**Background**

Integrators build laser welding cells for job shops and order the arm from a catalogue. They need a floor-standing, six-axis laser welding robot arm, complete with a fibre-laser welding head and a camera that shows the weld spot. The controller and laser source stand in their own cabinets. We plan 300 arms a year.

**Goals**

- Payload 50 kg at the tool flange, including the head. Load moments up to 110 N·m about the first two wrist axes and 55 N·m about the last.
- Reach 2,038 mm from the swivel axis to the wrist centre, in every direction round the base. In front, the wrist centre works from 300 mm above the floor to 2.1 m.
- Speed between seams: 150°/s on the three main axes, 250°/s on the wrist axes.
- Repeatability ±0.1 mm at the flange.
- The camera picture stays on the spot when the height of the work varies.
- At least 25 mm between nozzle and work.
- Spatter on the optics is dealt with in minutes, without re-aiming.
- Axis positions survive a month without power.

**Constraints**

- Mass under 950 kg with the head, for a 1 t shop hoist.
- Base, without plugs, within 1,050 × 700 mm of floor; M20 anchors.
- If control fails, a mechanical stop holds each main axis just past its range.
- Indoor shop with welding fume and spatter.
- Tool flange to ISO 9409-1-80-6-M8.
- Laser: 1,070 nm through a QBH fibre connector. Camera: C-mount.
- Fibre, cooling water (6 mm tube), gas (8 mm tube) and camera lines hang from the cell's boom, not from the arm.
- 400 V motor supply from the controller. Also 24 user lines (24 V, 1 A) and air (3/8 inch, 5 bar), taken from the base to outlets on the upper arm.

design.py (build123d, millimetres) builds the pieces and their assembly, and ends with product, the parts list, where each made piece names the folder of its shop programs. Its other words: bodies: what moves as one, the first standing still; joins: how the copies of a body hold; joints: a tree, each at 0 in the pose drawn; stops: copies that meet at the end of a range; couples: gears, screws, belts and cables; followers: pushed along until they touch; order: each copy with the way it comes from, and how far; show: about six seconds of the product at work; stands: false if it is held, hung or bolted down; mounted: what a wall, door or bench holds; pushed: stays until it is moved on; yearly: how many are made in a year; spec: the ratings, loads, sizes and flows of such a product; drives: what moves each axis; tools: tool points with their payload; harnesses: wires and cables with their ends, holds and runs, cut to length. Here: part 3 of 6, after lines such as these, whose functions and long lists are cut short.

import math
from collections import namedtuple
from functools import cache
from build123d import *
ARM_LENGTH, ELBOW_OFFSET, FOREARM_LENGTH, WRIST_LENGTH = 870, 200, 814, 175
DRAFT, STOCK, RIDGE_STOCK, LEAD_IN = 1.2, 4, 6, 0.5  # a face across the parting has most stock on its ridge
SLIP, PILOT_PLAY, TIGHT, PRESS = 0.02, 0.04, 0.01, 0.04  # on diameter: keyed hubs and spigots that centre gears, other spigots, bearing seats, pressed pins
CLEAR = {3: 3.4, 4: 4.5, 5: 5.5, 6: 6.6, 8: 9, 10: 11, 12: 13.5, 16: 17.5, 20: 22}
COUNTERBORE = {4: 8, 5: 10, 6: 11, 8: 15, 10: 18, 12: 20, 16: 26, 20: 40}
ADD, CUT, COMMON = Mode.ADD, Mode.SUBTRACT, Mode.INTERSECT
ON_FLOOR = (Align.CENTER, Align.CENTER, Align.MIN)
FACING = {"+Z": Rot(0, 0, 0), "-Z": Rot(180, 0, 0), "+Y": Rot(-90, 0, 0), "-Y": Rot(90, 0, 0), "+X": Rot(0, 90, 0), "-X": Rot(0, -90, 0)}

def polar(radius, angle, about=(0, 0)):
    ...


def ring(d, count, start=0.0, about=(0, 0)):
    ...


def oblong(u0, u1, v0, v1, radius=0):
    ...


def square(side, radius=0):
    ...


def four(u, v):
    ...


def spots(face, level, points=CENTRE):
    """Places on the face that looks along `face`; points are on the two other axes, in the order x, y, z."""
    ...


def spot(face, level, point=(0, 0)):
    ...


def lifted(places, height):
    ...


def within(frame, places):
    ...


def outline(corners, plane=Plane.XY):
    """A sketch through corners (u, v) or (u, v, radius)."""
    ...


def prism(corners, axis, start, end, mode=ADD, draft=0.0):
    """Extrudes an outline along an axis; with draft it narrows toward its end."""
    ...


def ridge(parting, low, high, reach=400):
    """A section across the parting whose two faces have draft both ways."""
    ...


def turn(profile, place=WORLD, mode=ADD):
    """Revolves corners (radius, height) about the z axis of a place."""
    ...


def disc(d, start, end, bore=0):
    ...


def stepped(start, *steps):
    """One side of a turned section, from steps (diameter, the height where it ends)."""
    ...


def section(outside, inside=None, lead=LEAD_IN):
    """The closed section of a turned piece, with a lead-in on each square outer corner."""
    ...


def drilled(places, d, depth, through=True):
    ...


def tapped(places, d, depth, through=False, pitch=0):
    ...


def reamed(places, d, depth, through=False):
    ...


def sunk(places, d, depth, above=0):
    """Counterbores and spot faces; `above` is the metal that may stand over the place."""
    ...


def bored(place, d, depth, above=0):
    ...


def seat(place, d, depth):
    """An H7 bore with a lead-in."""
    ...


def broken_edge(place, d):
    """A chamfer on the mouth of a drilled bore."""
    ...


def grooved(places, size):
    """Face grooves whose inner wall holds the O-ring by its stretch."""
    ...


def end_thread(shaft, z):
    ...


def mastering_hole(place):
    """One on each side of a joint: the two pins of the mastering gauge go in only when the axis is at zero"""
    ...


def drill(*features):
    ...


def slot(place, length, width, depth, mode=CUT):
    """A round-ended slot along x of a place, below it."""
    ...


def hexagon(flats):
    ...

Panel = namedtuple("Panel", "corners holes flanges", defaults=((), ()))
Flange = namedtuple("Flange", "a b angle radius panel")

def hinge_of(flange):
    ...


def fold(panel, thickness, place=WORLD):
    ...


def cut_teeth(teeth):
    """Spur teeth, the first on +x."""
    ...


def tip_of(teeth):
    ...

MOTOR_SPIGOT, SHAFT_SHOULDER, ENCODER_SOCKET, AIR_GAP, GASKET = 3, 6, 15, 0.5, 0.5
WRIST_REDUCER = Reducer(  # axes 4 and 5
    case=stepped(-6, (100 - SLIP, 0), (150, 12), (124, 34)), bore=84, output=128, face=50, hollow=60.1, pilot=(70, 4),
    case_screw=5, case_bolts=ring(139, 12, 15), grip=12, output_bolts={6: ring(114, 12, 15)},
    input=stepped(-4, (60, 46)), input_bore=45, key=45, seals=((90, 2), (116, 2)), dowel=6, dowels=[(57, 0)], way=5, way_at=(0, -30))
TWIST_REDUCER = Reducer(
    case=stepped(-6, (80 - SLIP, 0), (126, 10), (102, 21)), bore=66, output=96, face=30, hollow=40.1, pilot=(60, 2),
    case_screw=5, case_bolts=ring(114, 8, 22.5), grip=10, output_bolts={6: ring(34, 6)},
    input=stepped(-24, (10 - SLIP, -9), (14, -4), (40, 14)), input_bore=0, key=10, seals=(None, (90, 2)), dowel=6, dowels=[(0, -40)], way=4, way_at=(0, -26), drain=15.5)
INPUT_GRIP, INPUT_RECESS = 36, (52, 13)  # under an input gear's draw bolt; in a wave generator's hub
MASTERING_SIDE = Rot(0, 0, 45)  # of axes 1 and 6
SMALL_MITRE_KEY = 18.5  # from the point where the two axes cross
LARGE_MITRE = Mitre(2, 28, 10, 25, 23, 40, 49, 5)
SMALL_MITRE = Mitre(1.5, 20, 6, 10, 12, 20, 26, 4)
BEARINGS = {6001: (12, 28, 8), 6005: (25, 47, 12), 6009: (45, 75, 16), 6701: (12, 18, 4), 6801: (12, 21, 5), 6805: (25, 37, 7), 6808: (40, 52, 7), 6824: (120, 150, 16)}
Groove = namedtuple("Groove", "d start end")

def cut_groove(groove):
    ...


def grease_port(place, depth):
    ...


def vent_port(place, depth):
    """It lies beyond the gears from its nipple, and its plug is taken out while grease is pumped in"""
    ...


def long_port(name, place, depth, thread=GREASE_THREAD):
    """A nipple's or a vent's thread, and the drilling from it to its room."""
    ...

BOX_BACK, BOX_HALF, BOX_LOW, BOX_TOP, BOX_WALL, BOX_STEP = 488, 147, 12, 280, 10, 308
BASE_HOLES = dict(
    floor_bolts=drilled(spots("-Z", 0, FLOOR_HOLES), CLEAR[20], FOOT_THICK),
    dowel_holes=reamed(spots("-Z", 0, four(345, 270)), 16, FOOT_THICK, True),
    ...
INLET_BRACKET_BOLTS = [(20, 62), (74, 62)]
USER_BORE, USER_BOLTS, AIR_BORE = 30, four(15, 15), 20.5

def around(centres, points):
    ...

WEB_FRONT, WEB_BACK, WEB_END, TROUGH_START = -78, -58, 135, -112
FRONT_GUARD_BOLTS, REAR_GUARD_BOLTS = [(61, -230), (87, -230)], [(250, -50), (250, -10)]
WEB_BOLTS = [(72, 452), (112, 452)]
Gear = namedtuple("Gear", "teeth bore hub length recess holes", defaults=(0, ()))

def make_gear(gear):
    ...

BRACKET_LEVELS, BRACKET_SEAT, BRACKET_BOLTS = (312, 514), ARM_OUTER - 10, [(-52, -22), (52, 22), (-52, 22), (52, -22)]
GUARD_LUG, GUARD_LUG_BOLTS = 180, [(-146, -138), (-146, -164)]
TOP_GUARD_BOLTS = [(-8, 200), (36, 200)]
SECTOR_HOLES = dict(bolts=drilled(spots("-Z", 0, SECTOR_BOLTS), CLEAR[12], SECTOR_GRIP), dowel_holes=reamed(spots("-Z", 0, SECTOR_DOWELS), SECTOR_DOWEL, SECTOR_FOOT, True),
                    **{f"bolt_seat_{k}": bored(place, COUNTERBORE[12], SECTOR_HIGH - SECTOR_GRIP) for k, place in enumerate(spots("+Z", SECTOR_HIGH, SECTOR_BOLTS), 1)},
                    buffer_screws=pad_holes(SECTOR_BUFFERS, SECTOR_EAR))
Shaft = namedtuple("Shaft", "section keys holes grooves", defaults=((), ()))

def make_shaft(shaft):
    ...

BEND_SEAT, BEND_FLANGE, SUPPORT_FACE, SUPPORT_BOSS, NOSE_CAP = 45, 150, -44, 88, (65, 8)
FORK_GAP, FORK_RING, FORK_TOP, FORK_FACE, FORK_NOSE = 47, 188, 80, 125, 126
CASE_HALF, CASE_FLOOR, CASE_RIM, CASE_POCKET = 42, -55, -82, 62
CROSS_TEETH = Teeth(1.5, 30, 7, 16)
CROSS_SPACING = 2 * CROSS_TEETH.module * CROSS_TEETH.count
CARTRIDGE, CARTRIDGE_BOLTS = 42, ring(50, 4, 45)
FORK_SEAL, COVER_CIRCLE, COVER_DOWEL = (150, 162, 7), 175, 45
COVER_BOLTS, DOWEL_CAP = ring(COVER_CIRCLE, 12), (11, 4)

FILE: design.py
FORK_GREASE, FORK_MASTERING = spot("+Y", 74, (0, 105)), mastering_hole(spot("-X", -FORK_RING / 2, (FORK_GAP + 9, 0)))
BEND_RANGE, NECK_ROOM = 125, 45
CASE_BOLTS = [polar(36.5, a, (0, z)) for z, angles in ((0, (180, 240, 300, 0)), (CROSS_SPACING, (0, 60, 120, 180))) for a in angles]
FORK_ROWS = [(28, 24, 74, 62), (60, 10, 75, 73), (92, 3, 68, 72), (FORK_FACE - 8, 0, 62, 62)]  # z, y of the middle, half sizes along x and y
FORK_HOLES = dict(
    seal_seat=seat(spot("+Y", FORK_TOP), FORK_SEAL[1], FORK_TOP - FORK_GAP - 3),
    reducer_way=bored(spot("+Y", FORK_GAP + 3), 157, 4),
    cover_threads=tapped(spots("+Y", FORK_TOP, COVER_BOLTS), 6, 14),
    cover_dowel=reamed(spots("+Y", FORK_TOP, [polar(COVER_CIRCLE / 2, COVER_DOWEL)]), 6, 8),
    grease_seat=sunk([FORK_GREASE], 18, 0, 4),
    **long_port("grease_port", FORK_GREASE, 50),
    trunnion_seat=seat(spot("-Y", CASE_FLOOR), CARTRIDGE, 9),
    cartridge_seat=seat(spot("-Y", CASE_FLOOR, (0, CROSS_SPACING)), CARTRIDGE, 40),
    idler_hole=reamed(spots("-Y", CASE_FLOOR, [(0, CROSS_SPACING / 2)]), 12, 9, True),
    trunnion_threads=tapped(spots("-Y", CASE_FLOOR, CARTRIDGE_BOLTS), 4, 8, True),
    cartridge_threads=tapped(spots("-Y", CASE_FLOOR, around([(0, CROSS_SPACING)], CARTRIDGE_BOLTS)), 4, 8.5),
    case_threads=tapped(spots("-Y", CASE_RIM, CASE_BOLTS), 5, 12),
    reducer_seat=seat(spot("+Z", FORK_FACE), 80, 7),
    reducer_threads=tapped(spots("+Z", FORK_FACE, TWIST_REDUCER.case_bolts), 5, 11.5))


def wrist_fork_skin():
    """The casting, with its machining stock."""
    swing = math.radians(180 - BEND_RANGE)
    flank_at = lambda x: (NECK_ROOM + x * math.cos(swing)) / math.sin(swing)
    with BuildPart() as sweep_of_neck:
        prism([(-120, -120), (120, -120), (120, flank_at(120)), (0, flank_at(0), 25), (-120, flank_at(120))], "Y", -60, 60)
        prism([(-130, -FORK_GAP - 3), (0, -FORK_GAP), (130, -FORK_GAP - 3), (130, FORK_GAP + 3), (0, FORK_GAP), (-130, FORK_GAP + 3)], "Z", -130, 160, COMMON)
    with BuildPart() as case:
        slot(spot("-Y", CASE_RIM - 6, (0, CROSS_SPACING / 2)) * Rot(0, 0, 90), CROSS_SPACING + 2 * CASE_HALF, 2 * CASE_HALF, 46, ADD)
    with BuildPart() as part:
        for z, y, half_x, half_y in FORK_ROWS:
            with BuildSketch(Plane.XY.offset(z)):
                with BuildLine():
                    Spline(*[(u * half_x, y + v * half_y) for u, v in ring(2, 16)], periodic=True)
                make_face()
        loft()
        turn([(0, FORK_FACE - 16), (FORK_NOSE / 2, FORK_FACE - 14), (FORK_NOSE / 2, FORK_FACE + 8), (0, FORK_FACE + 8)])
        turn(disc(FORK_RING, FORK_GAP - 2, FORK_TOP + 8), FACING["+Y"])
        add(case.part)
        with BuildPart():  # the oval boss round the grease nipple
            with BuildSketch(Plane(FORK_GREASE).offset(-16)):
                Ellipse(23, 13)
            extrude(amount=22)
            prism(ridge(0, 0, FORK_GREASE.position.Y + 2.5), "Z", 0, FORK_FACE, COMMON)
        prism(ridge(0, CASE_RIM - 4, FORK_TOP + 5), "Z", -150, 150, COMMON)
        prism(ridge(0, -150, FORK_FACE + STOCK), "Y", -150, 150, COMMON)
        add(sweep_of_neck.part, mode=CUT)
    return part.part


def wrist_fork_rooms():
    """Where the wrist housing's flange turns, and the rooms for the last mitre pair and the spur train"""
    with BuildPart() as part:
        turn([(0, 2), (51, 4), (78, 28), (78, FORK_TOP + 40), (0, FORK_TOP + 42)], FACING["+Y"])
    with BuildPart() as nose:
        turn([(0, 60), (27, 60), (27, FORK_FACE + 50), (0, FORK_FACE + 51)], Pos(0, -1))
        prism([(-40, 94), (0, 66, 18), (40, 94), (40, 200), (-40, 200)], "Y", -40, 40, COMMON)
        prism([(0, 56), (40, 101), (40, 56)], "X", -40, 40, CUT)
    with BuildPart() as case:
        slot(CASE_SPOT * Pos(0, 0, 50), CROSS_SPACING + CASE_POCKET - 6, CASE_POCKET - 6, 47 + CASE_FLOOR - CASE_RIM, ADD)
        prism(ridge(0, CASE_RIM - 45, 0), "Z", -150, 150, COMMON)
    return [part.part, nose.part, case.part]


FORK_FRONT = bored(spot("+Z", FORK_FACE), FORK_NOSE + 3, 0, 9)
CASE_SPOT = spot("-Y", CASE_RIM, (0, CROSS_SPACING / 2)) * Rot(0, 0, 90)  # x along the gear train


def make_wrist_fork():
    with BuildPart() as part:
        add(wrist_fork_skin())
        add(wrist_fork_rooms(), mode=CUT)
        prism(square(400), "Y", CASE_RIM, FORK_TOP, COMMON)
        slot(CASE_SPOT, CROSS_SPACING + CASE_POCKET, CASE_POCKET, CASE_FLOOR - CASE_RIM)
        drill(FORK_FRONT, *FORK_HOLES.values(), FORK_MASTERING)
    return part.part


# The round cover carries the fork on the bend reducer's output; its origin is on the fork's ring.
COVER_SEAT, COVER_RIM, COVER_HIGH = BEND_SEAT + WRIST_REDUCER.face - FORK_TOP, 13, 28
ROUND_COVER_SECTION = section([*stepped(-4, (FORK_SEAL[1] - SLIP, 0)), (FORK_RING / 2, 0), (FORK_RING / 2, COVER_RIM - 2), (FORK_RING / 2 - 2, COVER_RIM), (80, COVER_RIM),
                               (70, COVER_HIGH - 4), (66, COVER_HIGH - 2), (46, COVER_HIGH - 2), (44, COVER_HIGH)],
                              [(75, -4), (66, COVER_SEAT - 4), (66, COVER_SEAT), *stepped(COVER_SEAT, (WRIST_REDUCER.pilot[0], COVER_SEAT + 5), (0, COVER_HIGH))])
ROUND_COVER_HOLES = dict(
    rim_bolts=drilled(spots("+Z", COVER_RIM, COVER_BOLTS), CLEAR[6], COVER_RIM),
    rim_seats=sunk(spots("+Z", COVER_RIM, COVER_BOLTS), COUNTERBORE[6], 5),
    output_bolts=drilled(spots("+Z", COVER_HIGH - 2, WRIST_REDUCER.output_bolts[6]), CLEAR[6], COVER_HIGH - 2 - COVER_SEAT),
    output_seats=sunk(spots("+Z", COVER_HIGH - 2, WRIST_REDUCER.output_bolts[6]), COUNTERBORE[6], 5),
    grease_port=grease_port(spot("+Z", COVER_HIGH), COVER_HIGH - COVER_SEAT - 5),
    rim_dowel=reamed(spots("+Z", COVER_RIM, [polar(COVER_CIRCLE / 2, -COVER_DOWEL)]), 6, COVER_RIM, True),
    cap_seat=sunk(spots("+Z", COVER_RIM, [polar(COVER_CIRCLE / 2, -COVER_DOWEL)]), *DOWEL_CAP),
    output_dowel=reamed(spots("+Z", COVER_HIGH - 2, WRIST_REDUCER.dowels), WRIST_REDUCER.dowel, COVER_HIGH - 2 - COVER_SEAT, True))


def make_round_cover():
    with BuildPart() as part:
        turn(ROUND_COVER_SECTION)
        drill(*ROUND_COVER_HOLES.values())
    return part.part


GEAR_COVER, GEAR_COVER_EDGE = 7, 1
GEAR_COVER_BOLTS = [(z - CROSS_SPACING / 2, x) for x, z in CASE_BOLTS]
GEAR_COVER_GREASE = spot("+Z", GEAR_COVER, (22, 20))
GEAR_COVER_HOLES = dict(bolts=drilled(spots("+Z", GEAR_COVER, GEAR_COVER_BOLTS), CLEAR[5], GEAR_COVER), grease_port=grease_port(GEAR_COVER_GREASE, GEAR_COVER),
                        vent=vent_port(spot("+Z", GEAR_COVER, (-22, -20)), GEAR_COVER), pin_seat=seat(spot("-Z", 0), 10, 4))


def make_gear_cover():
    with BuildPart() as part:
        slot(Pos(0, 0, GEAR_COVER), CROSS_SPACING + 2 * CASE_HALF, 2 * CASE_HALF, GEAR_COVER, ADD)
        chamfer(part.edges().group_by(Axis.Z)[-1], GEAR_COVER_EDGE)
        drill(*GEAR_COVER_HOLES.values())
    return part.part


def make_cover_gasket():
    with BuildPart() as part:
        with BuildSketch():
            SlotCenterToCenter(CROSS_SPACING, 2 * CASE_HALF)
            SlotCenterToCenter(CROSS_SPACING, CASE_POCKET, mode=CUT)
            with Locations(*GEAR_COVER_BOLTS):
                Circle(CLEAR[5] / 2, mode=CUT)
        extrude(amount=GASKET)
    return part.part


# Heights of the cross shafts' pieces are from the point where their mitre gears' axes cross
CARTRIDGE_BEARINGS, CARTRIDGE_TOP, CROSS_GEAR_AT = (27, 52), 60, 61
TRUNNION = BEARINGS[6808][0] - TIGHT  # the support bearing's inner ring slides on it, so that the reducer's bearing alone locates the fork

CARTRIDGE_SECTION = section(stepped(CARTRIDGE_BEARINGS[0], (TRUNNION, 2 - SUPPORT_FACE), (CARTRIDGE - TIGHT, -CASE_FLOOR), (58, CARTRIDGE_TOP)),
                            stepped(CARTRIDGE_BEARINGS[0], (28, CARTRIDGE_BEARINGS[0] + 8), (24, CARTRIDGE_BEARINGS[1]), (28, CARTRIDGE_TOP)))
CARTRIDGE_HOLES = dict(bolts=drilled(spots("+Z", CARTRIDGE_TOP, CARTRIDGE_BOLTS), CLEAR[4], CARTRIDGE_TOP + CASE_FLOOR))
CROSS_GEAR = Gear(CROSS_TEETH, 10, 20, CROSS_TEETH.end)
CROSS_END, STUB_END = CROSS_GEAR_AT + CROSS_GEAR.length - 0.5, BEND_SEAT + WRIST_REDUCER.input[-1][1] - 0.5
CROSS_SHAFT = Shaft(section(stepped(11, (10 - SLIP, SMALL_MITRE.back), (12 + TIGHT, CROSS_GEAR_AT), (10 - SLIP, CROSS_END)), lead=0.4),
                    [(10, SMALL_MITRE_KEY), (10, CROSS_GEAR_AT + 8)], [end_thread(10, CROSS_END)])
# The stub's collar is drawn against a shim in the wave generator's hub; the shim is ground to set the large mitre pair's mesh.
STUB_SHIM = (45, 51, 1)
STUB_COLLAR = BEND_SEAT + WRIST_REDUCER.input[0][1] + INPUT_RECESS[1] - STUB_SHIM[2]
BEND_STUB = Shaft(section(stepped(26, (25 - SLIP, LARGE_MITRE.back), (STUB_SHIM[1], STUB_COLLAR), (45 - SLIP, STUB_END))),
                  [(25, 37), (45, BEND_SEAT + 24)], [end_thread(45, STUB_END)])
IDLER_AT = CROSS_GEAR_AT + CROSS_TEETH.start
IDLER_TEETH = CROSS_TEETH._replace(start=0, end=10)
IDLER_SECTION = section(stepped(0, (tip_of(IDLER_TEETH), IDLER_TEETH.end)), stepped(0, (28 - TIGHT, 8), (24, IDLER_TEETH.end)))
IDLER_PIN = Shaft(section(stepped(FORK_GAP + 1, (12 + PRESS, -CASE_FLOOR), (16, IDLER_AT), (12 + TIGHT, IDLER_AT + 8), (10 - PILOT_PLAY, 3.5 - CASE_RIM))), [])


def make_cartridge():
    with BuildPart() as part:
        turn(CARTRIDGE_SECTION)
        drill(*CARTRIDGE_HOLES.values())
    return part.part


def make_cross_shaft():
    return make_shaft(CROSS_SHAFT)


def make_cross_gear():
    return make_gear(CROSS_GEAR)


def make_bend_stub():
    return make_shaft(BEND_STUB)


def make_idler_pin():
    return make_shaft(IDLER_PIN)


def make_idler_gear():
    with BuildPart() as part:
        turn(IDLER_SECTION)
        cut_teeth(IDLER_TEETH)
    return part.part


# Tool flange after ISO 9409-1-80-6-M8, its face at 0
FLANGE, FLANGE_PILOT, FLANGE_CIRCLE = 100, 50, 80
FLANGE_THICK = WRIST_LENGTH - FORK_FACE - TWIST_REDUCER.face
FLANGE_BOLTS, FLANGE_DOWEL = ring(FLANGE_CIRCLE, 6), (0, FLANGE_CIRCLE / 2)
TOOL_FLANGE_SECTION = section(stepped(-FLANGE_THICK, (FLANGE, 0)), stepped(-FLANGE_THICK, (TWIST_REDUCER.pilot[0], TWIST_REDUCER.pilot[1] - FLANGE_THICK), (20, -6), (FLANGE_PILOT, 0)))
TOOL_FLANGE_HOLES = dict(
    tool_threads=tapped(spots("+Z", 0, FLANGE_BOLTS), 8, FLANGE_THICK, True),
    large_dowel=reamed(spots("+Z", 0, [FLANGE_DOWEL]), 8, 14),
    small_dowel=reamed(spots("+Z", 0, TWIST_REDUCER.dowels), TWIST_REDUCER.dowel, FLANGE_THICK, True),  # its lower end clocks the flange on the reducer
    mastering_hole=mastering_hole(MASTERING_SIDE * spot("+X", FLANGE / 2, (0, -FLANGE_THICK / 2))),
    bolts=drilled(spots("+Z", -6, TWIST_REDUCER.output_bolts[6]), CLEAR[6], FLANGE_THICK - 8),
    bolt_seats=sunk(spots("+Z", -6, TWIST_REDUCER.output_bolts[6]), COUNTERBORE[6], 6))


def make_tool_flange():
    with BuildPart() as part:
        turn(TOOL_FLANGE_SECTION)
        drill(*TOOL_FLANGE_HOLES.values())
    return part.part


# ================================================================ harness clamps, brackets and guards
BUNDLE, STRAP, STRAP_WIDE, SHEET, HEAVY_SHEET = 56, 2, 30, 4, 6
CLAMP_SCREW, CLAMP_BOLTS = 4, [(-42, 0), (42, 0)]


def strip(width, length, bend=None, holes=()):
    """A plain length of strip; bend is (angle, radius, the next strip)."""
    return Panel(oblong(0, width, 0, length), holes, [Flange((width, length), (0, length), *bend)] if bend else ())


def footed(width, inner, hole, screw, bend):
    """The first foot of a hat section, from its bend at -inner out past its hole."""
    return Panel(oblong(-hole - 8, -inner, -width / 2, width / 2), [(CLEAR[screw], [(-hole, 0)])], [Flange((-inner, -width / 2), (-inner, width / 2), *bend)])


def last_foot(width, inner, hole, screw):
    return strip(width, hole + 8 - inner, holes=[(CLEAR[screw], [(width / 2, hole - inner)])])


CLAMP_LEG, CLAMP_HEEL = BUNDLE / 2 - 2 * STRAP, BUNDLE / 2 + 2 * STRAP
HARNESS_CLAMP = footed(STRAP_WIDE, CLAMP_HEEL, CLAMP_BOLTS[1][0], CLAMP_SCREW, (90, STRAP, strip(STRAP_WIDE, CLAMP_LEG, (-180, BUNDLE / 2, strip(
    STRAP_WIDE, CLAMP_LEG, (90, STRAP, last_foot(STRAP_WIDE, CLAMP_HEEL, CLAMP_BOLTS[1][0], CLAMP_SCREW)))))))
BASE_BUNDLE, ARM_BUNDLE = 35, 29  # bores of the liners, about 1 mm under the sleeved bundle that they grip

Sheet = namedtuple("Sheet", "panel thickness threads", defaults=((),))


def flange_place(flange, thickness):
    height = thickness + flange.radius if flange.angle > 0 else -flange.radius
    return hinge_of(flange) * Pos(0, 0, height) * Rot(flange.angle, 0, 0) * Pos(0, 0, -height)


def clamp_threads(place, thickness):
    return tapped(within(place, spots("+Z", 0, CLAMP_BOLTS)), CLAMP_SCREW, thickness, True)


# A clamp's place has z off the sheet and y along the harness, away from the base.
ARM_CLAMP = Pos(0, 0, SHEET)
HARNESS_BRACKET = Sheet(Panel(oblong(-78, 78, -34, 34, 4), [(CLEAR[6], BRACKET_BOLTS)]), SHEET, [clamp_threads(ARM_CLAMP, SHEET)])

# The first clamp comes out with the connector plate, so that no pull reaches the sockets
INLET_LEVEL, INLET_EDGE, INLET_SIDES, INLET_FRONT = 40, BOX_BACK - 2 * SHEET, (-3, 97), 268
INLET_CLAMP = Pos(INLET_FRONT + 18, sum(INLET_SIDES) / 2, SHEET) * Rot(0, 0, 90)
INLET_FOOT = Flange((INLET_EDGE, INLET_SIDES[0]), (INLET_EDGE, INLET_SIDES[1]), 90, SHEET, strip(INLET_SIDES[1] - INLET_SIDES[0], 26))
INLET_BRACKET = Sheet(Panel([INLET_FOOT.a, INLET_FOOT.b, (INLET_FRONT, INLET_SIDES[1], 4), (INLET_FRONT, INLET_SIDES[0], 4)], (), [INLET_FOOT]), SHEET,
                      [clamp_threads(INLET_CLAMP, SHEET), tapped(spots("+X", BOX_BACK, [(y, z - INLET_LEVEL) for y, z in INLET_BRACKET_BOLTS]), 6, SHEET, True)])

SHELF_LEVEL, SHELF_FRONT, SHELF_BACK = 472, 126, 162
WEB_CLAMP = Pos((SHELF_FRONT + SHELF_BACK) / 2, 6, SHEET) * Rot(0, 0, -90)
SHELF_EDGE = WEB_BACK + 2 * SHEET
WEB_BRACKET = Sheet(Panel([(SHELF_FRONT, SHELF_EDGE), (SHELF_BACK, SHELF_EDGE), (SHELF_BACK, 60, 4), (SHELF_FRONT, 60, 4)], (), [
    Flange((SHELF_FRONT, SHELF_EDGE), (SHELF_BACK, SHELF_EDGE), -90, SHEET, Panel(
        [(0, 0), (36, 0), (36, 5, 2), (104, 5, 4), (104, 32, 4), (0, 32, 4)], [(CLEAR[8], [(SHELF_BACK - x, SHELF_LEVEL - SHEET - z) for x, z in WEB_BOLTS])]))]),
    SHEET, [clamp_threads(WEB_CLAMP, SHEET)])

FRONT_SHIELD = Flange((48, -362), (100, -362), 90, SHEET, Panel(
    [(0, 0), (52, 0), (52, 84, 4), (118, 109, 6), (129, 126, 6), (90, 195, 6), (-70, 109, 6), (-70, 56, 6), (0, 54, 4)]))
FRONT_CLAMP = flange_place(FRONT_SHIELD, SHEET) * Pos(22, 100, SHEET) * Rot(0, 0, -68)
FRONT_GUARD = Sheet(Panel([FRONT_SHIELD.a, FRONT_SHIELD.b, (100, -212, 5), (48, -212, 5)], [(CLEAR[8], FRONT_GUARD_BOLTS)], [FRONT_SHIELD]),
                    SHEET, [clamp_threads(FRONT_CLAMP, SHEET)])

REAR_SHIELD = Flange((346, -66), (346, 6), 90, SHEET, Panel([(0, 0), (72, 0), (72, 8, 3), (124, 8, 10), (124, 72, 16), (0, 72, 16)]))
REAR_GUARD = Sheet(Panel([REAR_SHIELD.a, REAR_SHIELD.b, (234, 6, 5), (234, -66, 5)], [(CLEAR[8], REAR_GUARD_BOLTS)], [REAR_SHIELD]), SHEET)

ELBOW_GUARD_AT, HEAVY_BEND = -394, 10
STRAP_EDGE = GUARD_LUG - HEAVY_BEND
SHIELD_RELIEF = (40, 50, 10)  # the shield's lower edge rises to this corner, and clears the lower arm when axis 3 is folded hard onto its buffer
ELBOW_SHIELD = Flange((-314, 159), (-260, 79), -90, HEAVY_BEND, Panel(
    [(0, 0), (math.hypot(54, 80), 0), (134, 70, 30), (119, 175, 40), (74, 240, 10), (16, 240, 10), SHIELD_RELIEF]))
ELBOW_STRAP = Flange((-158, STRAP_EDGE), (-204, STRAP_EDGE), -90, HEAVY_BEND, Panel(
    [(0, 0), (46, 0), (46, 142, 40), (78, 208, 40), (78, 258, 5), (24, 258, 5), (0, 186, 40)], [(CLEAR[8], [(58, y - ELBOW_GUARD_AT - HEAVY_BEND) for _, y in GUARD_LUG_BOLTS])]))
ELBOW_CLAMP = Pos(-213, 110) * Rot(0, 0, 40) * Rot(0, 180, 0)
ELBOW_GUARD = Sheet(Panel([(-186, 48, 6), (-148, 83, 10), ELBOW_STRAP.a, ELBOW_STRAP.b, (-212, 136, 4), (-232, 156, 20), (-278, 180, 10), ELBOW_SHIELD.a, ELBOW_SHIELD.b],
                          [(CLEAR[6], [(-278, 156), (-263, 134)])], [ELBOW_SHIELD, ELBOW_STRAP]), HEAVY_SHEET, [clamp_threads(ELBOW_CLAMP, HEAVY_SHEET)])

USER_OUTLET, AIR_OUTLET = (32, 48), (84, 30)
OUTLET_TAB = Flange((115, 160), (5, 160), 90, SHEET, Panel([(0, 0), (110, 0), (110, 76, 6), (0, 76, 6)], [(USER_BORE, [USER_OUTLET]), (AIR_BORE, [AIR_OUTLET])]))
ROOF = Flange((52, 396), (-70, 396), 90, SHEET, Panel(
    [(0, 0), (122, 0), (122, 150, 4), OUTLET_TAB.a, OUTLET_TAB.b, (-4, 156), (-100, 156, 14), (-100, 60, 20)], (), [OUTLET_TAB]))
OUTLET_FACE = flange_place(ROOF, SHEET) * flange_place(OUTLET_TAB, SHEET)
ROOF_CLAMP = flange_place(ROOF, SHEET) * Pos(-42, 104, SHEET) * Rot(0, 0, -140)
TOP_GUARD = Sheet(Panel([(-24, 184, 6), (52, 184, 6), ROOF.a, ROOF.b, (-24, 330, 20)], [(CLEAR[8], TOP_GUARD_BOLTS)], [ROOF]), SHEET,
                  [clamp_threads(ROOF_CLAMP, SHEET), tapped(within(OUTLET_FACE, spots("-Z", 0, around([USER_OUTLET], USER_BOLTS))), 4, SHEET, True)])


def make_sheet(sheet):
    with BuildPart() as part:
        fold(sheet.panel, sheet.thickness)
        if sheet.threads:
            drill(*sheet.threads)
    return part.part


def make_harness_clamp():
    return make_sheet(Sheet(HARNESS_CLAMP, STRAP))


def make_clamp_liner(bore):
    """Slit, so that it opens over the harness; the strap squeezes it, and lies between its two lips."""
    half = STRAP_WIDE / 2 + 3
    with BuildPart() as part:
        for side in (-1, 1):
            turn(disc(BUNDLE + 2 * STRAP, side * (STRAP_WIDE / 2 + 0.1), side * half, BUNDLE - 8))
        prism(oblong(-20, 20, -BUNDLE, 0), "Z", -half, half, COMMON)
        turn(section(stepped(-half, (BUNDLE + 0.6, half)), stepped(-half, (bore, half)), 1.5))
        prism(oblong(0, BUNDLE, -0.25, 0.25), "Z", -STRAP_WIDE, STRAP_WIDE, CUT)
    return part.part


def make_inlet_bracket():
    return make_sheet(INLET_BRACKET)


def make_harness_bracket():
    return make_sheet(HARNESS_BRACKET)


def make_web_bracket():
    return make_sheet(WEB_BRACKET)


def make_front_guard():
    return make_sheet(FRONT_GUARD)


def make_rear_guard():
    return make_sheet(REAR_GUARD)


def make_elbow_guard():
    return make_sheet(ELBOW_GUARD)


def make_top_guard():
    return make_sheet(TOP_GUARD)


# ================================================================ welding head: z up the beam, the camera on +x, the bracket on +y
ADAPTER_DISC, ADAPTER_STUB, ADAPTER_BLANK, ADAPTER_REACH, ADAPTER_ANGLE = 12, oblong(-24, 22, -27, 27, 8), 66, 42, 35
ADAPTER_FACE = Pos(0, 0, ADAPTER_REACH) * Rot(0, ADAPTER_ANGLE, 0)
STUB_DOWELS = [(4, -19), (4, 19)]
STUB_BOLTS = around(STUB_DOWELS, ring(24, 2))
ADAPTER_HOLES = dict(flange_bolts=drilled(spots("-Z", 0, FLANGE_BOLTS), CLEAR[8], ADAPTER_DISC), dowel_hole=reamed(spots("-Z", 0, [FLANGE_DOWEL]), 8, ADAPTER_DISC, True),
                     plate_threads=tapped(within(ADAPTER_FACE, spots("+Z", 0, STUB_BOLTS)), 8, 17), plate_dowels=reamed(within(ADAPTER_FACE, spots("+Z", 0, STUB_DOWELS)), 8, 12))
ADAPTER_SECTION = section(stepped(-4, (FLANGE_PILOT - SLIP, 0), (FLANGE, ADAPTER_DISC), (ADAPTER_BLANK, 59)))


def make_head_adapter():
    with BuildPart() as part:
        prism(ADAPTER_STUB, "Z", 0, 59)
        split(bisect_by=Plane(ADAPTER_FACE), keep=Keep.BOTTOM)
        turn(section(stepped(-4, (FLANGE_PILOT - SLIP, 0), (FLANGE, ADAPTER_DISC))))
        drill(*ADAPTER_HOLES.values())
    return part.part


BLOCK, BEAM_BORE, BLOCK_BOLTS, NOTCH, NOTCH_RADIUS = 84, 30, four(33, 33), 23, 4.5
HEIGHTS = dict(tip=18, cone=55, nozzle=45, window=22, focus=38, splitter=130, collimator=142, barrel=96, socket=44)
LEVELS = {name: sum(list(HEIGHTS.values())[:k]) for k, name in enumerate(HEIGHTS)}
FINE_THREAD, TIP_THREAD, FINE_PITCH, LENS, LENS_SEAT, LENS_THICK = 36, 20, 1.5, 34, 19, 6
CAMERA_PORT, CAMERA_OFFSET, GAS_PITCH, PLUG_WASHER = 66, 114, 1, 1
FLANGE_BEHIND = (95, 433)  # where the bracket's stub stands behind the head
HEAD_PLATE_THICK, HEAD_BOLTS, HEAD_DOWELS = 20, [(x, z) for x in (-21, 21) for z in (50, 108)], [(0, 46), (0, 112)]
PLATE_TO_HEAD, PLATE_DOWELS = (around([(-FLANGE_BEHIND[0], LEVELS["splitter"] - FLANGE_BEHIND[1])], points) for points in (HEAD_BOLTS, HEAD_DOWELS))
HEAD_PLATE = [(28, -220, 40), (28, 30, 8), (-24, 30, 8), (-24, -160, 12), (-50, -160, 12), (-58, -132, 8), (-130, -132, 8), (-130, -220, 8)]
HEAD_PLATE_HOLES = dict(stub_bolts=drilled(spots("+Z", HEAD_PLATE_THICK, STUB_BOLTS), CLEAR[8], HEAD_PLATE_THICK),
                        stub_dowels=reamed(spots("+Z", HEAD_PLATE_THICK, STUB_DOWELS), 8, HEAD_PLATE_THICK, True),
                        head_bolts=drilled(spots("+Z", HEAD_PLATE_THICK, PLATE_TO_HEAD), CLEAR[6], HEAD_PLATE_THICK),
                        head_dowels=reamed(spots("+Z", HEAD_PLATE_THICK, PLATE_DOWELS), 6, HEAD_PLATE_THICK, True))


def make_head_plate():
    with BuildPart() as part:
        prism(HEAD_PLATE, "Z", 0, HEAD_PLATE_THICK)
        drill(*HEAD_PLATE_HOLES.values())
    return part.part


def notches(low, high):
    """The two corner pockets for screw heads, as seen from the front or the back."""
    inner, outer = BLOCK / 2 - NOTCH, BLOCK / 2 + 10
    return [oblong(inner, outer, low, high, NOTCH_RADIUS), oblong(-outer, -inner, low, high, NOTCH_RADIUS)]


def cut_notches(span):
    for corners in notches(*span):
        for side in (-1, 1):
            prism(corners, "Y", side * BLOCK / 2, side * (BLOCK / 2 - NOTCH), CUT)


def lens_cell(top):
    return dict(beam=drilled(spots("+Z", top), BEAM_BORE, top), ring_thread=tapped(spots("+Z", top), FINE_THREAD, 8, pitch=FINE_PITCH),
                lens_seat=bored(spot("+Z", top), LENS, LENS_SEAT))


def water_way(half, z, inset=11):
    """Two ports on the side, joined by a drilling from the back that a screw plugs."""
    return dict(water_ports=tapped(spots("-X", -half, [(-20, z), (20, z)]), 6, inset - 3), water_way=drilled(spots("+Y", half, [(inset - half, z)]), 5, half + 22, False),
                water_plug=tapped(spots("+Y", half, [(inset - half, z)]), 6, 8.5))


BLOCK_DOWELS, BEAM_SEAL = [(0, -33), (0, 33)], (40, 1.5)  # a dowel and a diamond pin centre each block on the next, and an O-ring keeps fume from the beam
LOWER_DOWELS = reamed(spots("-Z", 0, BLOCK_DOWELS), 4, 6)


def upper_dowels(block):
    return reamed(spots("+Z", HEIGHTS[block], BLOCK_DOWELS), 4, 5)


def upper_joint(block):
    return dict(upper_dowels=upper_dowels(block), seal_groove=grooved(spots("+Z", HEIGHTS[block]), BEAM_SEAL))


NOZZLE_NOTCH, SPLITTER_NOTCH, COLLIMATOR_NOTCH = (17, 40), (5, 27), (5, 30)
NOZZLE_BLOCK_HOLES = dict(
    beam=drilled(spots("-Z", 0), BEAM_BORE, HEIGHTS["nozzle"]), cone_thread=tapped(spots("-Z", 0), FINE_THREAD, 11, pitch=FINE_PITCH),
    driver_holes=drilled(spots("-Z", 0, BLOCK_BOLTS), COUNTERBORE[6], NOZZLE_NOTCH[0]),
    bolts=drilled(spots("+Z", HEIGHTS["nozzle"], BLOCK_BOLTS), CLEAR[6], HEIGHTS["nozzle"] - NOZZLE_NOTCH[1]),
    gas_port=tapped(spots("-X", -BLOCK / 2, [(0, 36)]), 10, 9, pitch=GAS_PITCH), gas_way=drilled(spots("-X", -BLOCK / 2, [(0, 36)]), 6, 30), **upper_joint("nozzle"))


def make_nozzle_block():
    with BuildPart() as part:
        Box(BLOCK, BLOCK, HEIGHTS["nozzle"], align=ON_FLOOR)
        cut_notches(NOZZLE_NOTCH)
        drill(*NOZZLE_BLOCK_HOLES.values())
    return part.part


DRAWER_FLOOR, DRAWER_HALF, DRAWER_PLAY, DRAWER_LEAD, HANDLE = 10, 22, 0.1, 1, (36, 48, 24)
WINDOW, WINDOW_SEAL, WINDOW_THREAD, WINDOW_PITCH = (30, 2), (36, 1.5), 32, 1  # a threaded ring holds the window, and the drawer has an O-ring in each face
WINDOW_SEAT = HEIGHTS["window"] - DRAWER_PLAY - 9
DRAWER_SLOT = oblong(-26, BLOCK / 2 + 20, -DRAWER_HALF, DRAWER_HALF, 9)
DRAWER_BOLTS = [(-14, 5), (14, 5)]
WINDOW_BLOCK_HOLES = dict(beam=drilled(spots("+Z", DRAWER_FLOOR), BEAM_BORE, DRAWER_FLOOR), bolts=drilled(spots("+Z", HEIGHTS["window"], BLOCK_BOLTS), CLEAR[6], HEIGHTS["window"]),
                          drawer_threads=tapped(spots("+X", BLOCK / 2, DRAWER_BOLTS), 4, 10), beam_edge=broken_edge(spot("+Z", DRAWER_FLOOR), BEAM_BORE),
                          lower_dowels=LOWER_DOWELS, upper_dowels=upper_dowels("window"))


def make_window_block():
    with BuildPart() as part:
        Box(BLOCK, BLOCK, HEIGHTS["window"], align=ON_FLOOR)
        prism(DRAWER_SLOT, "Z", DRAWER_FLOOR, HEIGHTS["window"], CUT)
        prism(oblong(-DRAWER_HALF - DRAWER_LEAD, DRAWER_HALF + DRAWER_LEAD, DRAWER_FLOOR - DRAWER_LEAD, BLOCK), "X", BLOCK / 2, BLOCK / 2 - 2 * DRAWER_LEAD, CUT, 45)
        drill(*WINDOW_BLOCK_HOLES.values())
    return part.part


TONGUE_HALF, TONGUE_LOW, TONGUE_TOP, HANDLE_END = DRAWER_HALF - DRAWER_PLAY, DRAWER_FLOOR + DRAWER_PLAY, HEIGHTS["window"] - DRAWER_PLAY, BLOCK / 2 + HANDLE[0]
DRAWER_PLAN = [(-25, -TONGUE_HALF, 10), (HANDLE_END, -TONGUE_HALF, 3), (HANDLE_END, TONGUE_HALF, 3), (-25, TONGUE_HALF, 10)]
DRAWER_FACES = [spot("+Z", HEIGHTS["window"]), spot("-Z", DRAWER_FLOOR)]
DRAWER_HOLES = dict(beam=drilled(spots("+Z", TONGUE_TOP), 26, TONGUE_TOP - TONGUE_LOW), seal_groove=grooved(DRAWER_FACES, WINDOW_SEAL),
                    ring_thread=tapped(spots("+Z", TONGUE_TOP), WINDOW_THREAD, TONGUE_TOP - WINDOW_SEAT - 3 * WINDOW_PITCH, pitch=WINDOW_PITCH),
                    finger_dish=bored(spot("+Z", HANDLE[2], (HANDLE_END - HANDLE[0] / 2, 0)), 22, 3),
                    bolts=drilled(spots("+X", HANDLE_END, DRAWER_BOLTS), CLEAR[4], HANDLE[0]), bolt_seats=sunk(spots("+X", HANDLE_END, DRAWER_BOLTS), COUNTERBORE[4], 4))


def make_window_drawer():
    with BuildPart() as part:
        prism(DRAWER_PLAN, "Z", 0, HANDLE[2])
        for low, high in ((0, TONGUE_LOW), (TONGUE_TOP, HANDLE[2])):
            prism(square(BLOCK), "Z", low, high, CUT)
        drill(*DRAWER_HOLES.values())
    return part.part


FOCUS_BLOCK_HOLES = dict(**lens_cell(HEIGHTS["focus"]), upper_threads=tapped(spots("+Z", HEIGHTS["focus"], BLOCK_BOLTS), 6, 13),
                         lower_threads=tapped(spots("-Z", 0, BLOCK_BOLTS), 6, 10), **water_way(BLOCK / 2, 18, 19),
                         beam_edge=broken_edge(spot("-Z", 0), BEAM_BORE), lower_dowels=LOWER_DOWELS, **upper_joint("focus"))


def make_focus_block():
    with BuildPart() as part:
        Box(BLOCK, BLOCK, HEIGHTS["focus"], align=ON_FLOOR)
        chamfer(part.edges().group_by(Axis.Z)[0].sort_by(Axis.X)[-1], DRAWER_LEAD)
        drill(*FOCUS_BLOCK_HOLES.values())
    return part.part


PLUG, HOLDER_FLANGE, HOLDER_BOLTS, SIGHT_BORE, GLASS = 56, (70, 7), four(29, 29), 26, 3
SPLITTER_HOLES = dict(
    beam=drilled(spots("+Z", HEIGHTS["splitter"]), BEAM_BORE, HEIGHTS["splitter"]), upper_threads=tapped(spots("+Z", HEIGHTS["splitter"], BLOCK_BOLTS), 6, 13),
    bolts=drilled(spots("-Z", 0, BLOCK_BOLTS), CLEAR[6], SPLITTER_NOTCH[0]),
    front_threads=tapped(spots("-Y", -BLOCK / 2, [(x, 50 + 14.5 * k) for x in (-21, 21) for k in range(5)]), 6, 8.5),
    back_threads=tapped(spots("+Y", BLOCK / 2, HEAD_BOLTS), 6, 12), back_dowels=reamed(spots("+Y", BLOCK / 2, HEAD_DOWELS), 6, 10),
    lower_dowels=LOWER_DOWELS, **upper_joint("splitter"),
    holder_seat=seat(spot("+X", BLOCK / 2, (0, CAMERA_PORT)), PLUG, 74),
    holder_threads=tapped(spots("+X", BLOCK / 2, around([(0, CAMERA_PORT)], HOLDER_BOLTS)), 4, 10))


def make_splitter_block():
    with BuildPart() as part:
        Box(BLOCK, BLOCK, HEIGHTS["splitter"], align=ON_FLOOR)
        cut_notches(SPLITTER_NOTCH)
        drill(*SPLITTER_HOLES.values())
    return part.part


COLLIMATOR, COLLIMATOR_FOOT, BARREL_SEAT, FIBRE_BARREL, SOCKET_SPIGOT = 68, 24, (48, 26), 66, (38, 14)
BARREL_GROOVE, BARREL_SCREWS, SOCKET_THREAD = (44, 8), 17, 12  # the barrel's three set screws stand in a groove; the socket is screwed in below its pilot
COLLIMATOR_TOP = HEIGHTS["collimator"] + BARREL_SEAT[1]
COLLIMATOR_HOLES = dict(**lens_cell(COLLIMATOR_TOP), bolts=drilled(spots("-Z", 0, BLOCK_BOLTS), CLEAR[6], COLLIMATOR_NOTCH[0]), **water_way(COLLIMATOR / 2, 52),
                        lower_dowels=LOWER_DOWELS)
GROOVE_TOP = HEIGHTS["collimator"] + BARREL_SCREWS + BARREL_GROOVE[1] / 2


def make_collimator_block():
    with BuildPart() as part:
        Box(BLOCK, BLOCK, COLLIMATOR_FOOT, align=ON_FLOOR)
        Box(COLLIMATOR, COLLIMATOR, HEIGHTS["collimator"], align=ON_FLOOR)
        turn(section(stepped(0, (BARREL_SEAT[0] - PILOT_PLAY, COLLIMATOR_TOP))))
        turn(disc(FIBRE_BARREL, GROOVE_TOP - BARREL_GROOVE[1], GROOVE_TOP, BARREL_GROOVE[0]), mode=CUT)
        cut_notches(COLLIMATOR_NOTCH)
        drill(*COLLIMATOR_HOLES.values())
    return part.part


BARREL_SECTION = section([*stepped(0, (FIBRE_BARREL, HEIGHTS["barrel"] - 4)), (FIBRE_BARREL / 2 - 4, HEIGHTS["barrel"])],
                         stepped(0, (BARREL_SEAT[0], BARREL_SEAT[1] + 1), (BEAM_BORE, HEIGHTS["barrel"] - SOCKET_SPIGOT[1]), (SOCKET_SPIGOT[0], HEIGHTS["barrel"])))
BARREL_HOLES = dict(lower=tapped([Rot(0, 0, 25 + angle) * spot("-Y", -FIBRE_BARREL / 2, (0, BARREL_SCREWS)) for angle in (0, 120, 240)], 8, 10, True),
                    upper=tapped(spots("+Y", FIBRE_BARREL / 2, [(0, HEIGHTS["barrel"] - 9)]), 5, 15, True),
                    socket_thread=tapped(spots("+Z", HEIGHTS["barrel"] - SOCKET_SPIGOT[1]), FINE_THREAD, SOCKET_THREAD + 3, pitch=FINE_PITCH))


def make_fibre_barrel():
    with BuildPart() as part:
        turn(BARREL_SECTION)
        drill(*BARREL_HOLES.values())
    return part.part


Thread = namedtuple("Thread", "d pitch start end")
LENS_RING_THREAD = Thread(FINE_THREAD, FINE_PITCH, 12, 7)
LENS_RING_SECTION = section(stepped(0, (LENS - 0.4, LENS_RING_THREAD.end), (FINE_THREAD, LENS_RING_THREAD.start)), stepped(0, (26, LENS_RING_THREAD.start)))
LENS_RING_HOLES = dict(spanner_holes=drilled(spots("+Z", LENS_RING_THREAD.start, ring(30.5, 2)), 2, 3, False))


def make_lens_ring():
    with BuildPart() as part:
        turn(LENS_RING_SECTION)
        drill(*LENS_RING_HOLES.values())
    return part.part


WINDOW_RING_THREAD = Thread(WINDOW_THREAD, WINDOW_PITCH, 6.8, 3)
WINDOW_RING_SECTION = section(stepped(0, (WINDOW[0] - 0.4, WINDOW_RING_THREAD.end), (WINDOW_THREAD, WINDOW_RING_THREAD.start)), stepped(0, (23, WINDOW_RING_THREAD.start)))
WINDOW_RING_HOLES = dict(spanner_holes=drilled(spots("+Z", WINDOW_RING_THREAD.start, ring(27, 2)), 2, 2, False))


def make_window_ring():
    with BuildPart() as part:
        turn(WINDOW_RING_SECTION)
        drill(*WINDOW_RING_HOLES.values())
    return part.part


RELIEF = (2.5, 1.2)  # width and depth of a thread's relief groove


def cut_relief(thread):
    turn(disc(thread.d + 1, thread.end - RELIEF[0], thread.end, thread.d - 2 * RELIEF[1]), mode=CUT)


CONE_THREAD = Thread(FINE_THREAD, FINE_PITCH, HEIGHTS["cone"] + 9, HEIGHTS["cone"] + RELIEF[0])
CONE_SECTION = section([(17, 0), (24, HEIGHTS["cone"] - 8), (24, HEIGHTS["cone"]), *stepped(HEIGHTS["cone"], (FINE_THREAD, CONE_THREAD.start))],
                       [(9.25, 0), (9.25, 16), (14, CONE_THREAD.start)])
CONE_HOLES = dict(tip_thread=tapped(spots("-Z", 0), TIP_THREAD, 10, pitch=FINE_PITCH))


def make_nozzle_cone():
    with BuildPart() as part:
        turn(CONE_SECTION)
        cut_relief(CONE_THREAD)
        drill(*CONE_HOLES.values())
    return part.part


NOZZLE_THREAD = Thread(TIP_THREAD, FINE_PITCH, HEIGHTS["tip"] + 8, HEIGHTS["tip"] + RELIEF[0])
TIP_SECTION = section([(7, 0), (16.5, 13), (16.5, HEIGHTS["tip"]), *stepped(HEIGHTS["tip"], (TIP_THREAD, NOZZLE_THREAD.start))], [(4.5, 0), (4.5, 3), (7, NOZZLE_THREAD.start)])


def make_nozzle_tip():
    with BuildPart() as part:
        turn(TIP_SECTION)
        cut_relief(NOZZLE_THREAD)
    return part.part


# The splitter's holder: z toward the camera from the block's side, y up the beam.
HOLDER_NECK, LOCK_RING, HOLDER_SPIGOT, PLUG_LENGTH = (50, 27), (56, 8), (36, 47), 66
SPLITTER_FACE = Pos(0, 0, -BLOCK / 2) * Rot(-135, 0, 0)
HOLDER_SECTION = section(stepped(-PLUG_LENGTH, (PLUG - PILOT_PLAY, 0), (96, HOLDER_FLANGE[1]), HOLDER_NECK, (HOLDER_SPIGOT[0] - PILOT_PLAY, HOLDER_SPIGOT[1])),
                         stepped(-PLUG_LENGTH, (SIGHT_BORE, HOLDER_SPIGOT[1])))
HOLDER_HOLES = dict(bolts=drilled(spots("+Z", HOLDER_FLANGE[1], HOLDER_BOLTS), CLEAR[4], HOLDER_FLANGE[1]),
                    beam=drilled(spots("-Y", -PLUG / 2, [(0, -BLOCK / 2)]), SIGHT_BORE, PLUG),
                    dimple=sunk(spots("+X", HOLDER_SPIGOT[0] / 2, [(0, HOLDER_SPIGOT[1] - 6)]), 5, 1.5))  # its set screw clocks the camera elbow


def make_splitter_holder():
    with BuildPart() as part:
        turn(HOLDER_SECTION)
        prism(square(HOLDER_FLANGE[0], 6), "Z", -100, 100, COMMON)
        split(bisect_by=Plane(SPLITTER_FACE), keep=Keep.BOTTOM)
        drill(*HOLDER_HOLES.values())
    return part.part


SPACER_RING_SECTION = section(stepped(0, LOCK_RING), stepped(0, (HOLDER_SPIGOT[0], LOCK_RING[1])))


def make_spacer_ring():
    with BuildPart() as part:
        turn(SPACER_RING_SECTION)
    return part.part


# The camera elbow's origin is on its mirror.
ELBOW_INLET, ELBOW_TOP, ELBOW_DEEP = BLOCK / 2 + HOLDER_NECK[1] + LOCK_RING[1] - CAMERA_OFFSET, 30, 58
CAMERA_ELBOW = [(ELBOW_INLET, -28), (-24, -28), (29, 25), (29, ELBOW_TOP), (ELBOW_INLET, ELBOW_TOP)]
MIRROR_FACE, MIRROR, MIRROR_PLATE, MIRROR_BOLTS, SLIDE_BOLTS = Pos(2, 0, -2) * Rot(0, 135, 0), 38, (68, ELBOW_DEEP, 4), four(18, 23), four(23, 24)
# The mirror plate floats on an O-ring; its four screws tilt it, and so put the crosshair on the spot
MIRROR_SEAL, MIRROR_BACK = (46, 2.5), MIRROR_FACE * Pos(0, 0, 0.6)
CAMERA_ELBOW_HOLES = dict(
    spigot_seat=seat(spot("-X", ELBOW_INLET), HOLDER_SPIGOT[0], 13), inlet=drilled(spots("-X", ELBOW_INLET), SIGHT_BORE, 50),
    outlet=drilled(spots("+Z", ELBOW_TOP), SIGHT_BORE, 50), slide_threads=tapped(spots("+Z", ELBOW_TOP, SLIDE_BOLTS), 4, 6.2),
    mirror_seat=bored(MIRROR_FACE, MIRROR + 1, GLASS + 0.5), plate_threads=tapped(within(MIRROR_FACE, spots("+Z", 0, MIRROR_BOLTS)), 3, 7),
    set_screw=tapped(spots("+Y", ELBOW_DEEP / 2, [(ELBOW_INLET + 6, 0)]), 5, 12, True), seal_groove=grooved([MIRROR_BACK], MIRROR_SEAL))


def make_camera_elbow():
    with BuildPart() as part:
        prism(CAMERA_ELBOW, "Y", -ELBOW_DEEP / 2, ELBOW_DEEP / 2)
        drill(*CAMERA_ELBOW_HOLES.values())
    return part.part


MIRROR_SHEET = Sheet(Panel(oblong(-MIRROR_PLATE[0] / 2, MIRROR_PLATE[0] / 2, -MIRROR_PLATE[1] / 2, MIRROR_PLATE[1] / 2, 2), [(CLEAR[3], MIRROR_BOLTS)]), MIRROR_PLATE[2])


def make_mirror_plate():
    return make_sheet(MIRROR_SHEET)


SLIDE_HIGH, SLIDE_FOOT, SLIDE_BODY, FOCUS_TUBE, LOCK_LEVEL = 62, 5, 40, 30, 27
MOUNT_SPIGOT = (36, 12)  # hollow, so that the focus tube runs up into it
EAR_FACE = 15
SLIDE_FLUTES = [oblong(x - 14, x + 14, y - 14, y + 14, 9) for x, y in four(27, EAR_FACE + 14)]  # down the four corners
SLIDE_TOP = oblong(-ELBOW_DEEP / 2, ELBOW_DEEP / 2, -SLIDE_BODY / 2, SLIDE_BODY / 2)
SLIDE_WAISTS = [oblong(a, b, SLIDE_FOOT, SLIDE_HIGH - 13, 5.5) for a, b in ((SLIDE_BODY / 2, 42), (-42, -SLIDE_BODY / 2))]
SLIDE_SLOT = spot("-Y", -SLIDE_BODY / 2, (0, LOCK_LEVEL + 4)) * Rot(0, 0, 90)
SLIDE_SLOTS = [(30, 14, 1.5), (20, 4.5, 7)]  # length, width, depth
SLIDE_HOLES = dict(mount_seat=seat(spot("+Z", SLIDE_HIGH), MOUNT_SPIGOT[0], MOUNT_SPIGOT[1] + 0.5),
                   tube_seat=seat(spot("+Z", SLIDE_HIGH - MOUNT_SPIGOT[1] - 0.5), FOCUS_TUBE, SLIDE_HIGH - MOUNT_SPIGOT[1] + 0.5),
                   bolts=drilled(spots("-Z", 0, SLIDE_BOLTS), CLEAR[4], SLIDE_FOOT),
                   set_screws=tapped([spot(face, side * ELBOW_DEEP / 2, (0, SLIDE_HIGH - 6.5)) for face, side in (("+X", 1), ("-X", -1))], 5, 12, True),
                   ear_threads=tapped(spots("-Y", -EAR_FACE, [(x, SLIDE_HIGH - 6.5) for x in (-25, 25)]), 3, 7.5))


def make_focus_slide():
    with BuildPart() as part:
        Box(ELBOW_DEEP, ELBOW_DEEP, SLIDE_FOOT, align=ON_FLOOR)
        prism(SLIDE_TOP, "Z", 0, SLIDE_HIGH)
        for corners in SLIDE_FLUTES:
            prism(corners, "Z", SLIDE_FOOT, SLIDE_HIGH, CUT)
        for corners in SLIDE_WAISTS:
            prism(corners, "Y", -SLIDE_BODY, SLIDE_BODY, CUT)
        for size in SLIDE_SLOTS:
            slot(SLIDE_SLOT, *size)
        drill(*SLIDE_HOLES.values())
    return part.part


TUBE_COLLAR, CAMERA_LENS = 15, (22, 12)
C_MOUNT = Thread(25.4, 25.4 / 32, TUBE_COLLAR + 6, TUBE_COLLAR + RELIEF[0])  # 1 inch, 32 threads; 2 mm longer than the standard, for the relief groove

CAMERA_MOUNT_SECTION = section(stepped(-MOUNT_SPIGOT[1], (MOUNT_SPIGOT[0] - PILOT_PLAY, 0), (46, TUBE_COLLAR), (C_MOUNT.d, C_MOUNT.start)),
                               stepped(-MOUNT_SPIGOT[1], (FOCUS_TUBE + 1, 0), (18, C_MOUNT.start)))
COLLAR_SEAM = Groove(44.5, 5.5, 6.5)
# The camera stands still, and the lens alone slides with the lock screw, 3 down and 11 up; its tube covers the screw's slot all the way
CAMERA_FOCUS, SENSOR_DEPTH, FOCUS_TUBE_LONG = 85, 17.5, 45
LENS_LEVEL = SLIDE_HIGH + TUBE_COLLAR + SENSOR_DEPTH - CAMERA_FOCUS - CAMERA_LENS[1] / 2
FOCUS_TUBE_SECTION = section(stepped(0, (FOCUS_TUBE - 0.06, FOCUS_TUBE_LONG)), stepped(0, CAMERA_LENS, (18, FOCUS_TUBE_LONG)))
FOCUS_TUBE_HOLES = dict(lock_thread=tapped(spots("-Y", -FOCUS_TUBE / 2, [(0, LOCK_LEVEL - LENS_LEVEL)]), 4, 7, True))


def make_camera_mount():
    with BuildPart() as part:
        turn(CAMERA_MOUNT_SECTION)
        cut_relief(C_MOUNT)
        cut_groove(COLLAR_SEAM)
    return part.part


def make_focus_tube():
    with BuildPart() as part:
        turn(FOCUS_TUBE_SECTION)
        drill(*FOCUS_TUBE_HOLES.values())
    return part.part


def make_camera():
    with BuildPart() as part:
        prism([(-33, 0, 3), (33, 0, 3), (41, 11, 4), (41, 82, 4), (-41, 82, 4), (-41, 11, 4)], "Y", -30, 30)
        chamfer([e for y in (0, -1) for e in part.edges().group_by(Axis.Y)[y]], 2.5)
        prism(oblong(-14, 14, 21, 76, 2), "Y", -30, -29, CUT)
        seams = (16, 77)  # of the front and the rear cap
        for z in seams:
            extrude(outline(square(100), Plane.XY.offset(z)) - outline(oblong(-40.4, 40.4, -29.4, 29.4, 5), Plane.XY.offset(z)), 0.8, mode=CUT)
        for x in (-24, 24):
            prism(oblong(x - 0.4, x + 0.4, *seams), "Y", -30, -29.5, CUT)
        for x, d, high in ((20, 15, 23), (-19, 13, 15)):  # video and supply sockets
            turn(section(stepped(81, (d + 2, 86), (d, 82 + high)), stepped(81, (d - 5, 82 + high))), Pos(x, 0))
        for face in ("-Y", "+Y"):  # bayonet pins
            turn(disc(2.5, 5.5, 8.5), spot(face, 0, (-19, 92)))
        turn(disc(C_MOUNT.d, 0, 12), mode=CUT)
    return part.part


def make_fibre_socket():
    low, top = -SOCKET_SPIGOT[1] - SOCKET_THREAD, HEIGHTS["socket"]
    with BuildPart() as part:
        turn(section([*stepped(low, (FINE_THREAD, 1 - SOCKET_SPIGOT[1]), (SOCKET_SPIGOT[0] - PILOT_PLAY, 0), (52, 20), (50, 22), (52, 27)), (14, top)], stepped(low, (16, top))))
        for side in (-1, 1):
            prism(oblong(-20, 20, 3, 19), "Y", side * 22, side * 30, CUT)
    return part.part


def make_lens():
    r = LENS / 2 - 0.05
    with BuildPart() as part:
        with BuildSketch(Plane.XZ):
            with BuildLine():
                Polyline((0, LENS_THICK + 1), (0, 0), (r, 0), (r, LENS_THICK), (12.5, LENS_THICK))
                TangentArc((0, LENS_THICK + 1), (12.5, LENS_THICK), tangent=(1, 0))
            make_face()
        revolve(axis=Axis.Z)
    return part.part


def make_fitting(thread, tube, angled):
    with BuildPart() as part:
        turn(disc(thread, -6, 0))
        prism(hexagon(tube + 7), "Z", 0, 7)
        turn(section(stepped(7, (tube + 4, 12), (tube + 8, 22), (tube + 3, 23), (tube + 8, 28)), lead=1))
        if angled:
            turn(section(stepped(0, (tube + 5, 24)), lead=1), spot("+X", 0, (0, 16)))
            turn(disc(tube, 0, 24), spot("+X", 0, (0, 16)), CUT)
        turn(disc(tube - 2, -6, 18 if angled else 28), mode=CUT)
    return part.part


# ================================================================ where each copy stands, and on which body
PIECES, PLACES, BODIES, SCREWS = {}, {}, {"base": []}, {}
BLUE, BLACK, SILVER = "#2b83cc paint", "#2a1f1d paint", "aluminium"
DYED_BLACK, DYED_GREY = "#383432 paint", "#8c8c8e paint"
ALLOY, CASTING, GEAR_STEEL, SHAFT_STEEL, PLATE_STEEL = "aluminium 6061-T6", "aluminium A356", "alloy steel 42CrMo4", "steel C45", "mild steel S235"
GUARD_STEEL = "structural steel S355"


def place(name, body, *places):
    for where in places:
        PLACES.setdefault(name, []).append(where)
        BODIES.setdefault(body, []).append(f"{name}-{len(PLACES[name])}")


def made(name, material, finish, body=None, *places):
    PIECES[name] = {"folder": name.lower().replace(" ", "_"), "material": material, "finish": finish}
    place(name, body, *places)


def bought(name, what, body=None, *places, **facts):
    PIECES[name] = {"bought": what, **facts}
    place(name, body, *places)


def screws(name, d, length, body, frame, places, standard="ISO4762", finish="blackened steel"):
    """Every screw goes in with medium thread-locking compound, which also seals the threads that reach a grease room."""
    SCREWS[name] = (standard, d, length)
    bought(name, f"{standard} M{d}x{length}", body, *within(frame, places), finish=finish)


DOWELS, DIAMOND_PINS, PRESSED = {}, {}, []


def dowels(name, d, length, body, frame, places, holder, depth):
    """Pins that are pressed `depth` into the holder, and slide into the other piece"""
    DOWELS[name] = (d, length)
    for where in lifted(within(frame, places), -depth):
        bought(name, f"ISO2338 {d}x{length}", body, where)
        PRESSED.append((f"{name}-{len(PLACES[name])}", holder))
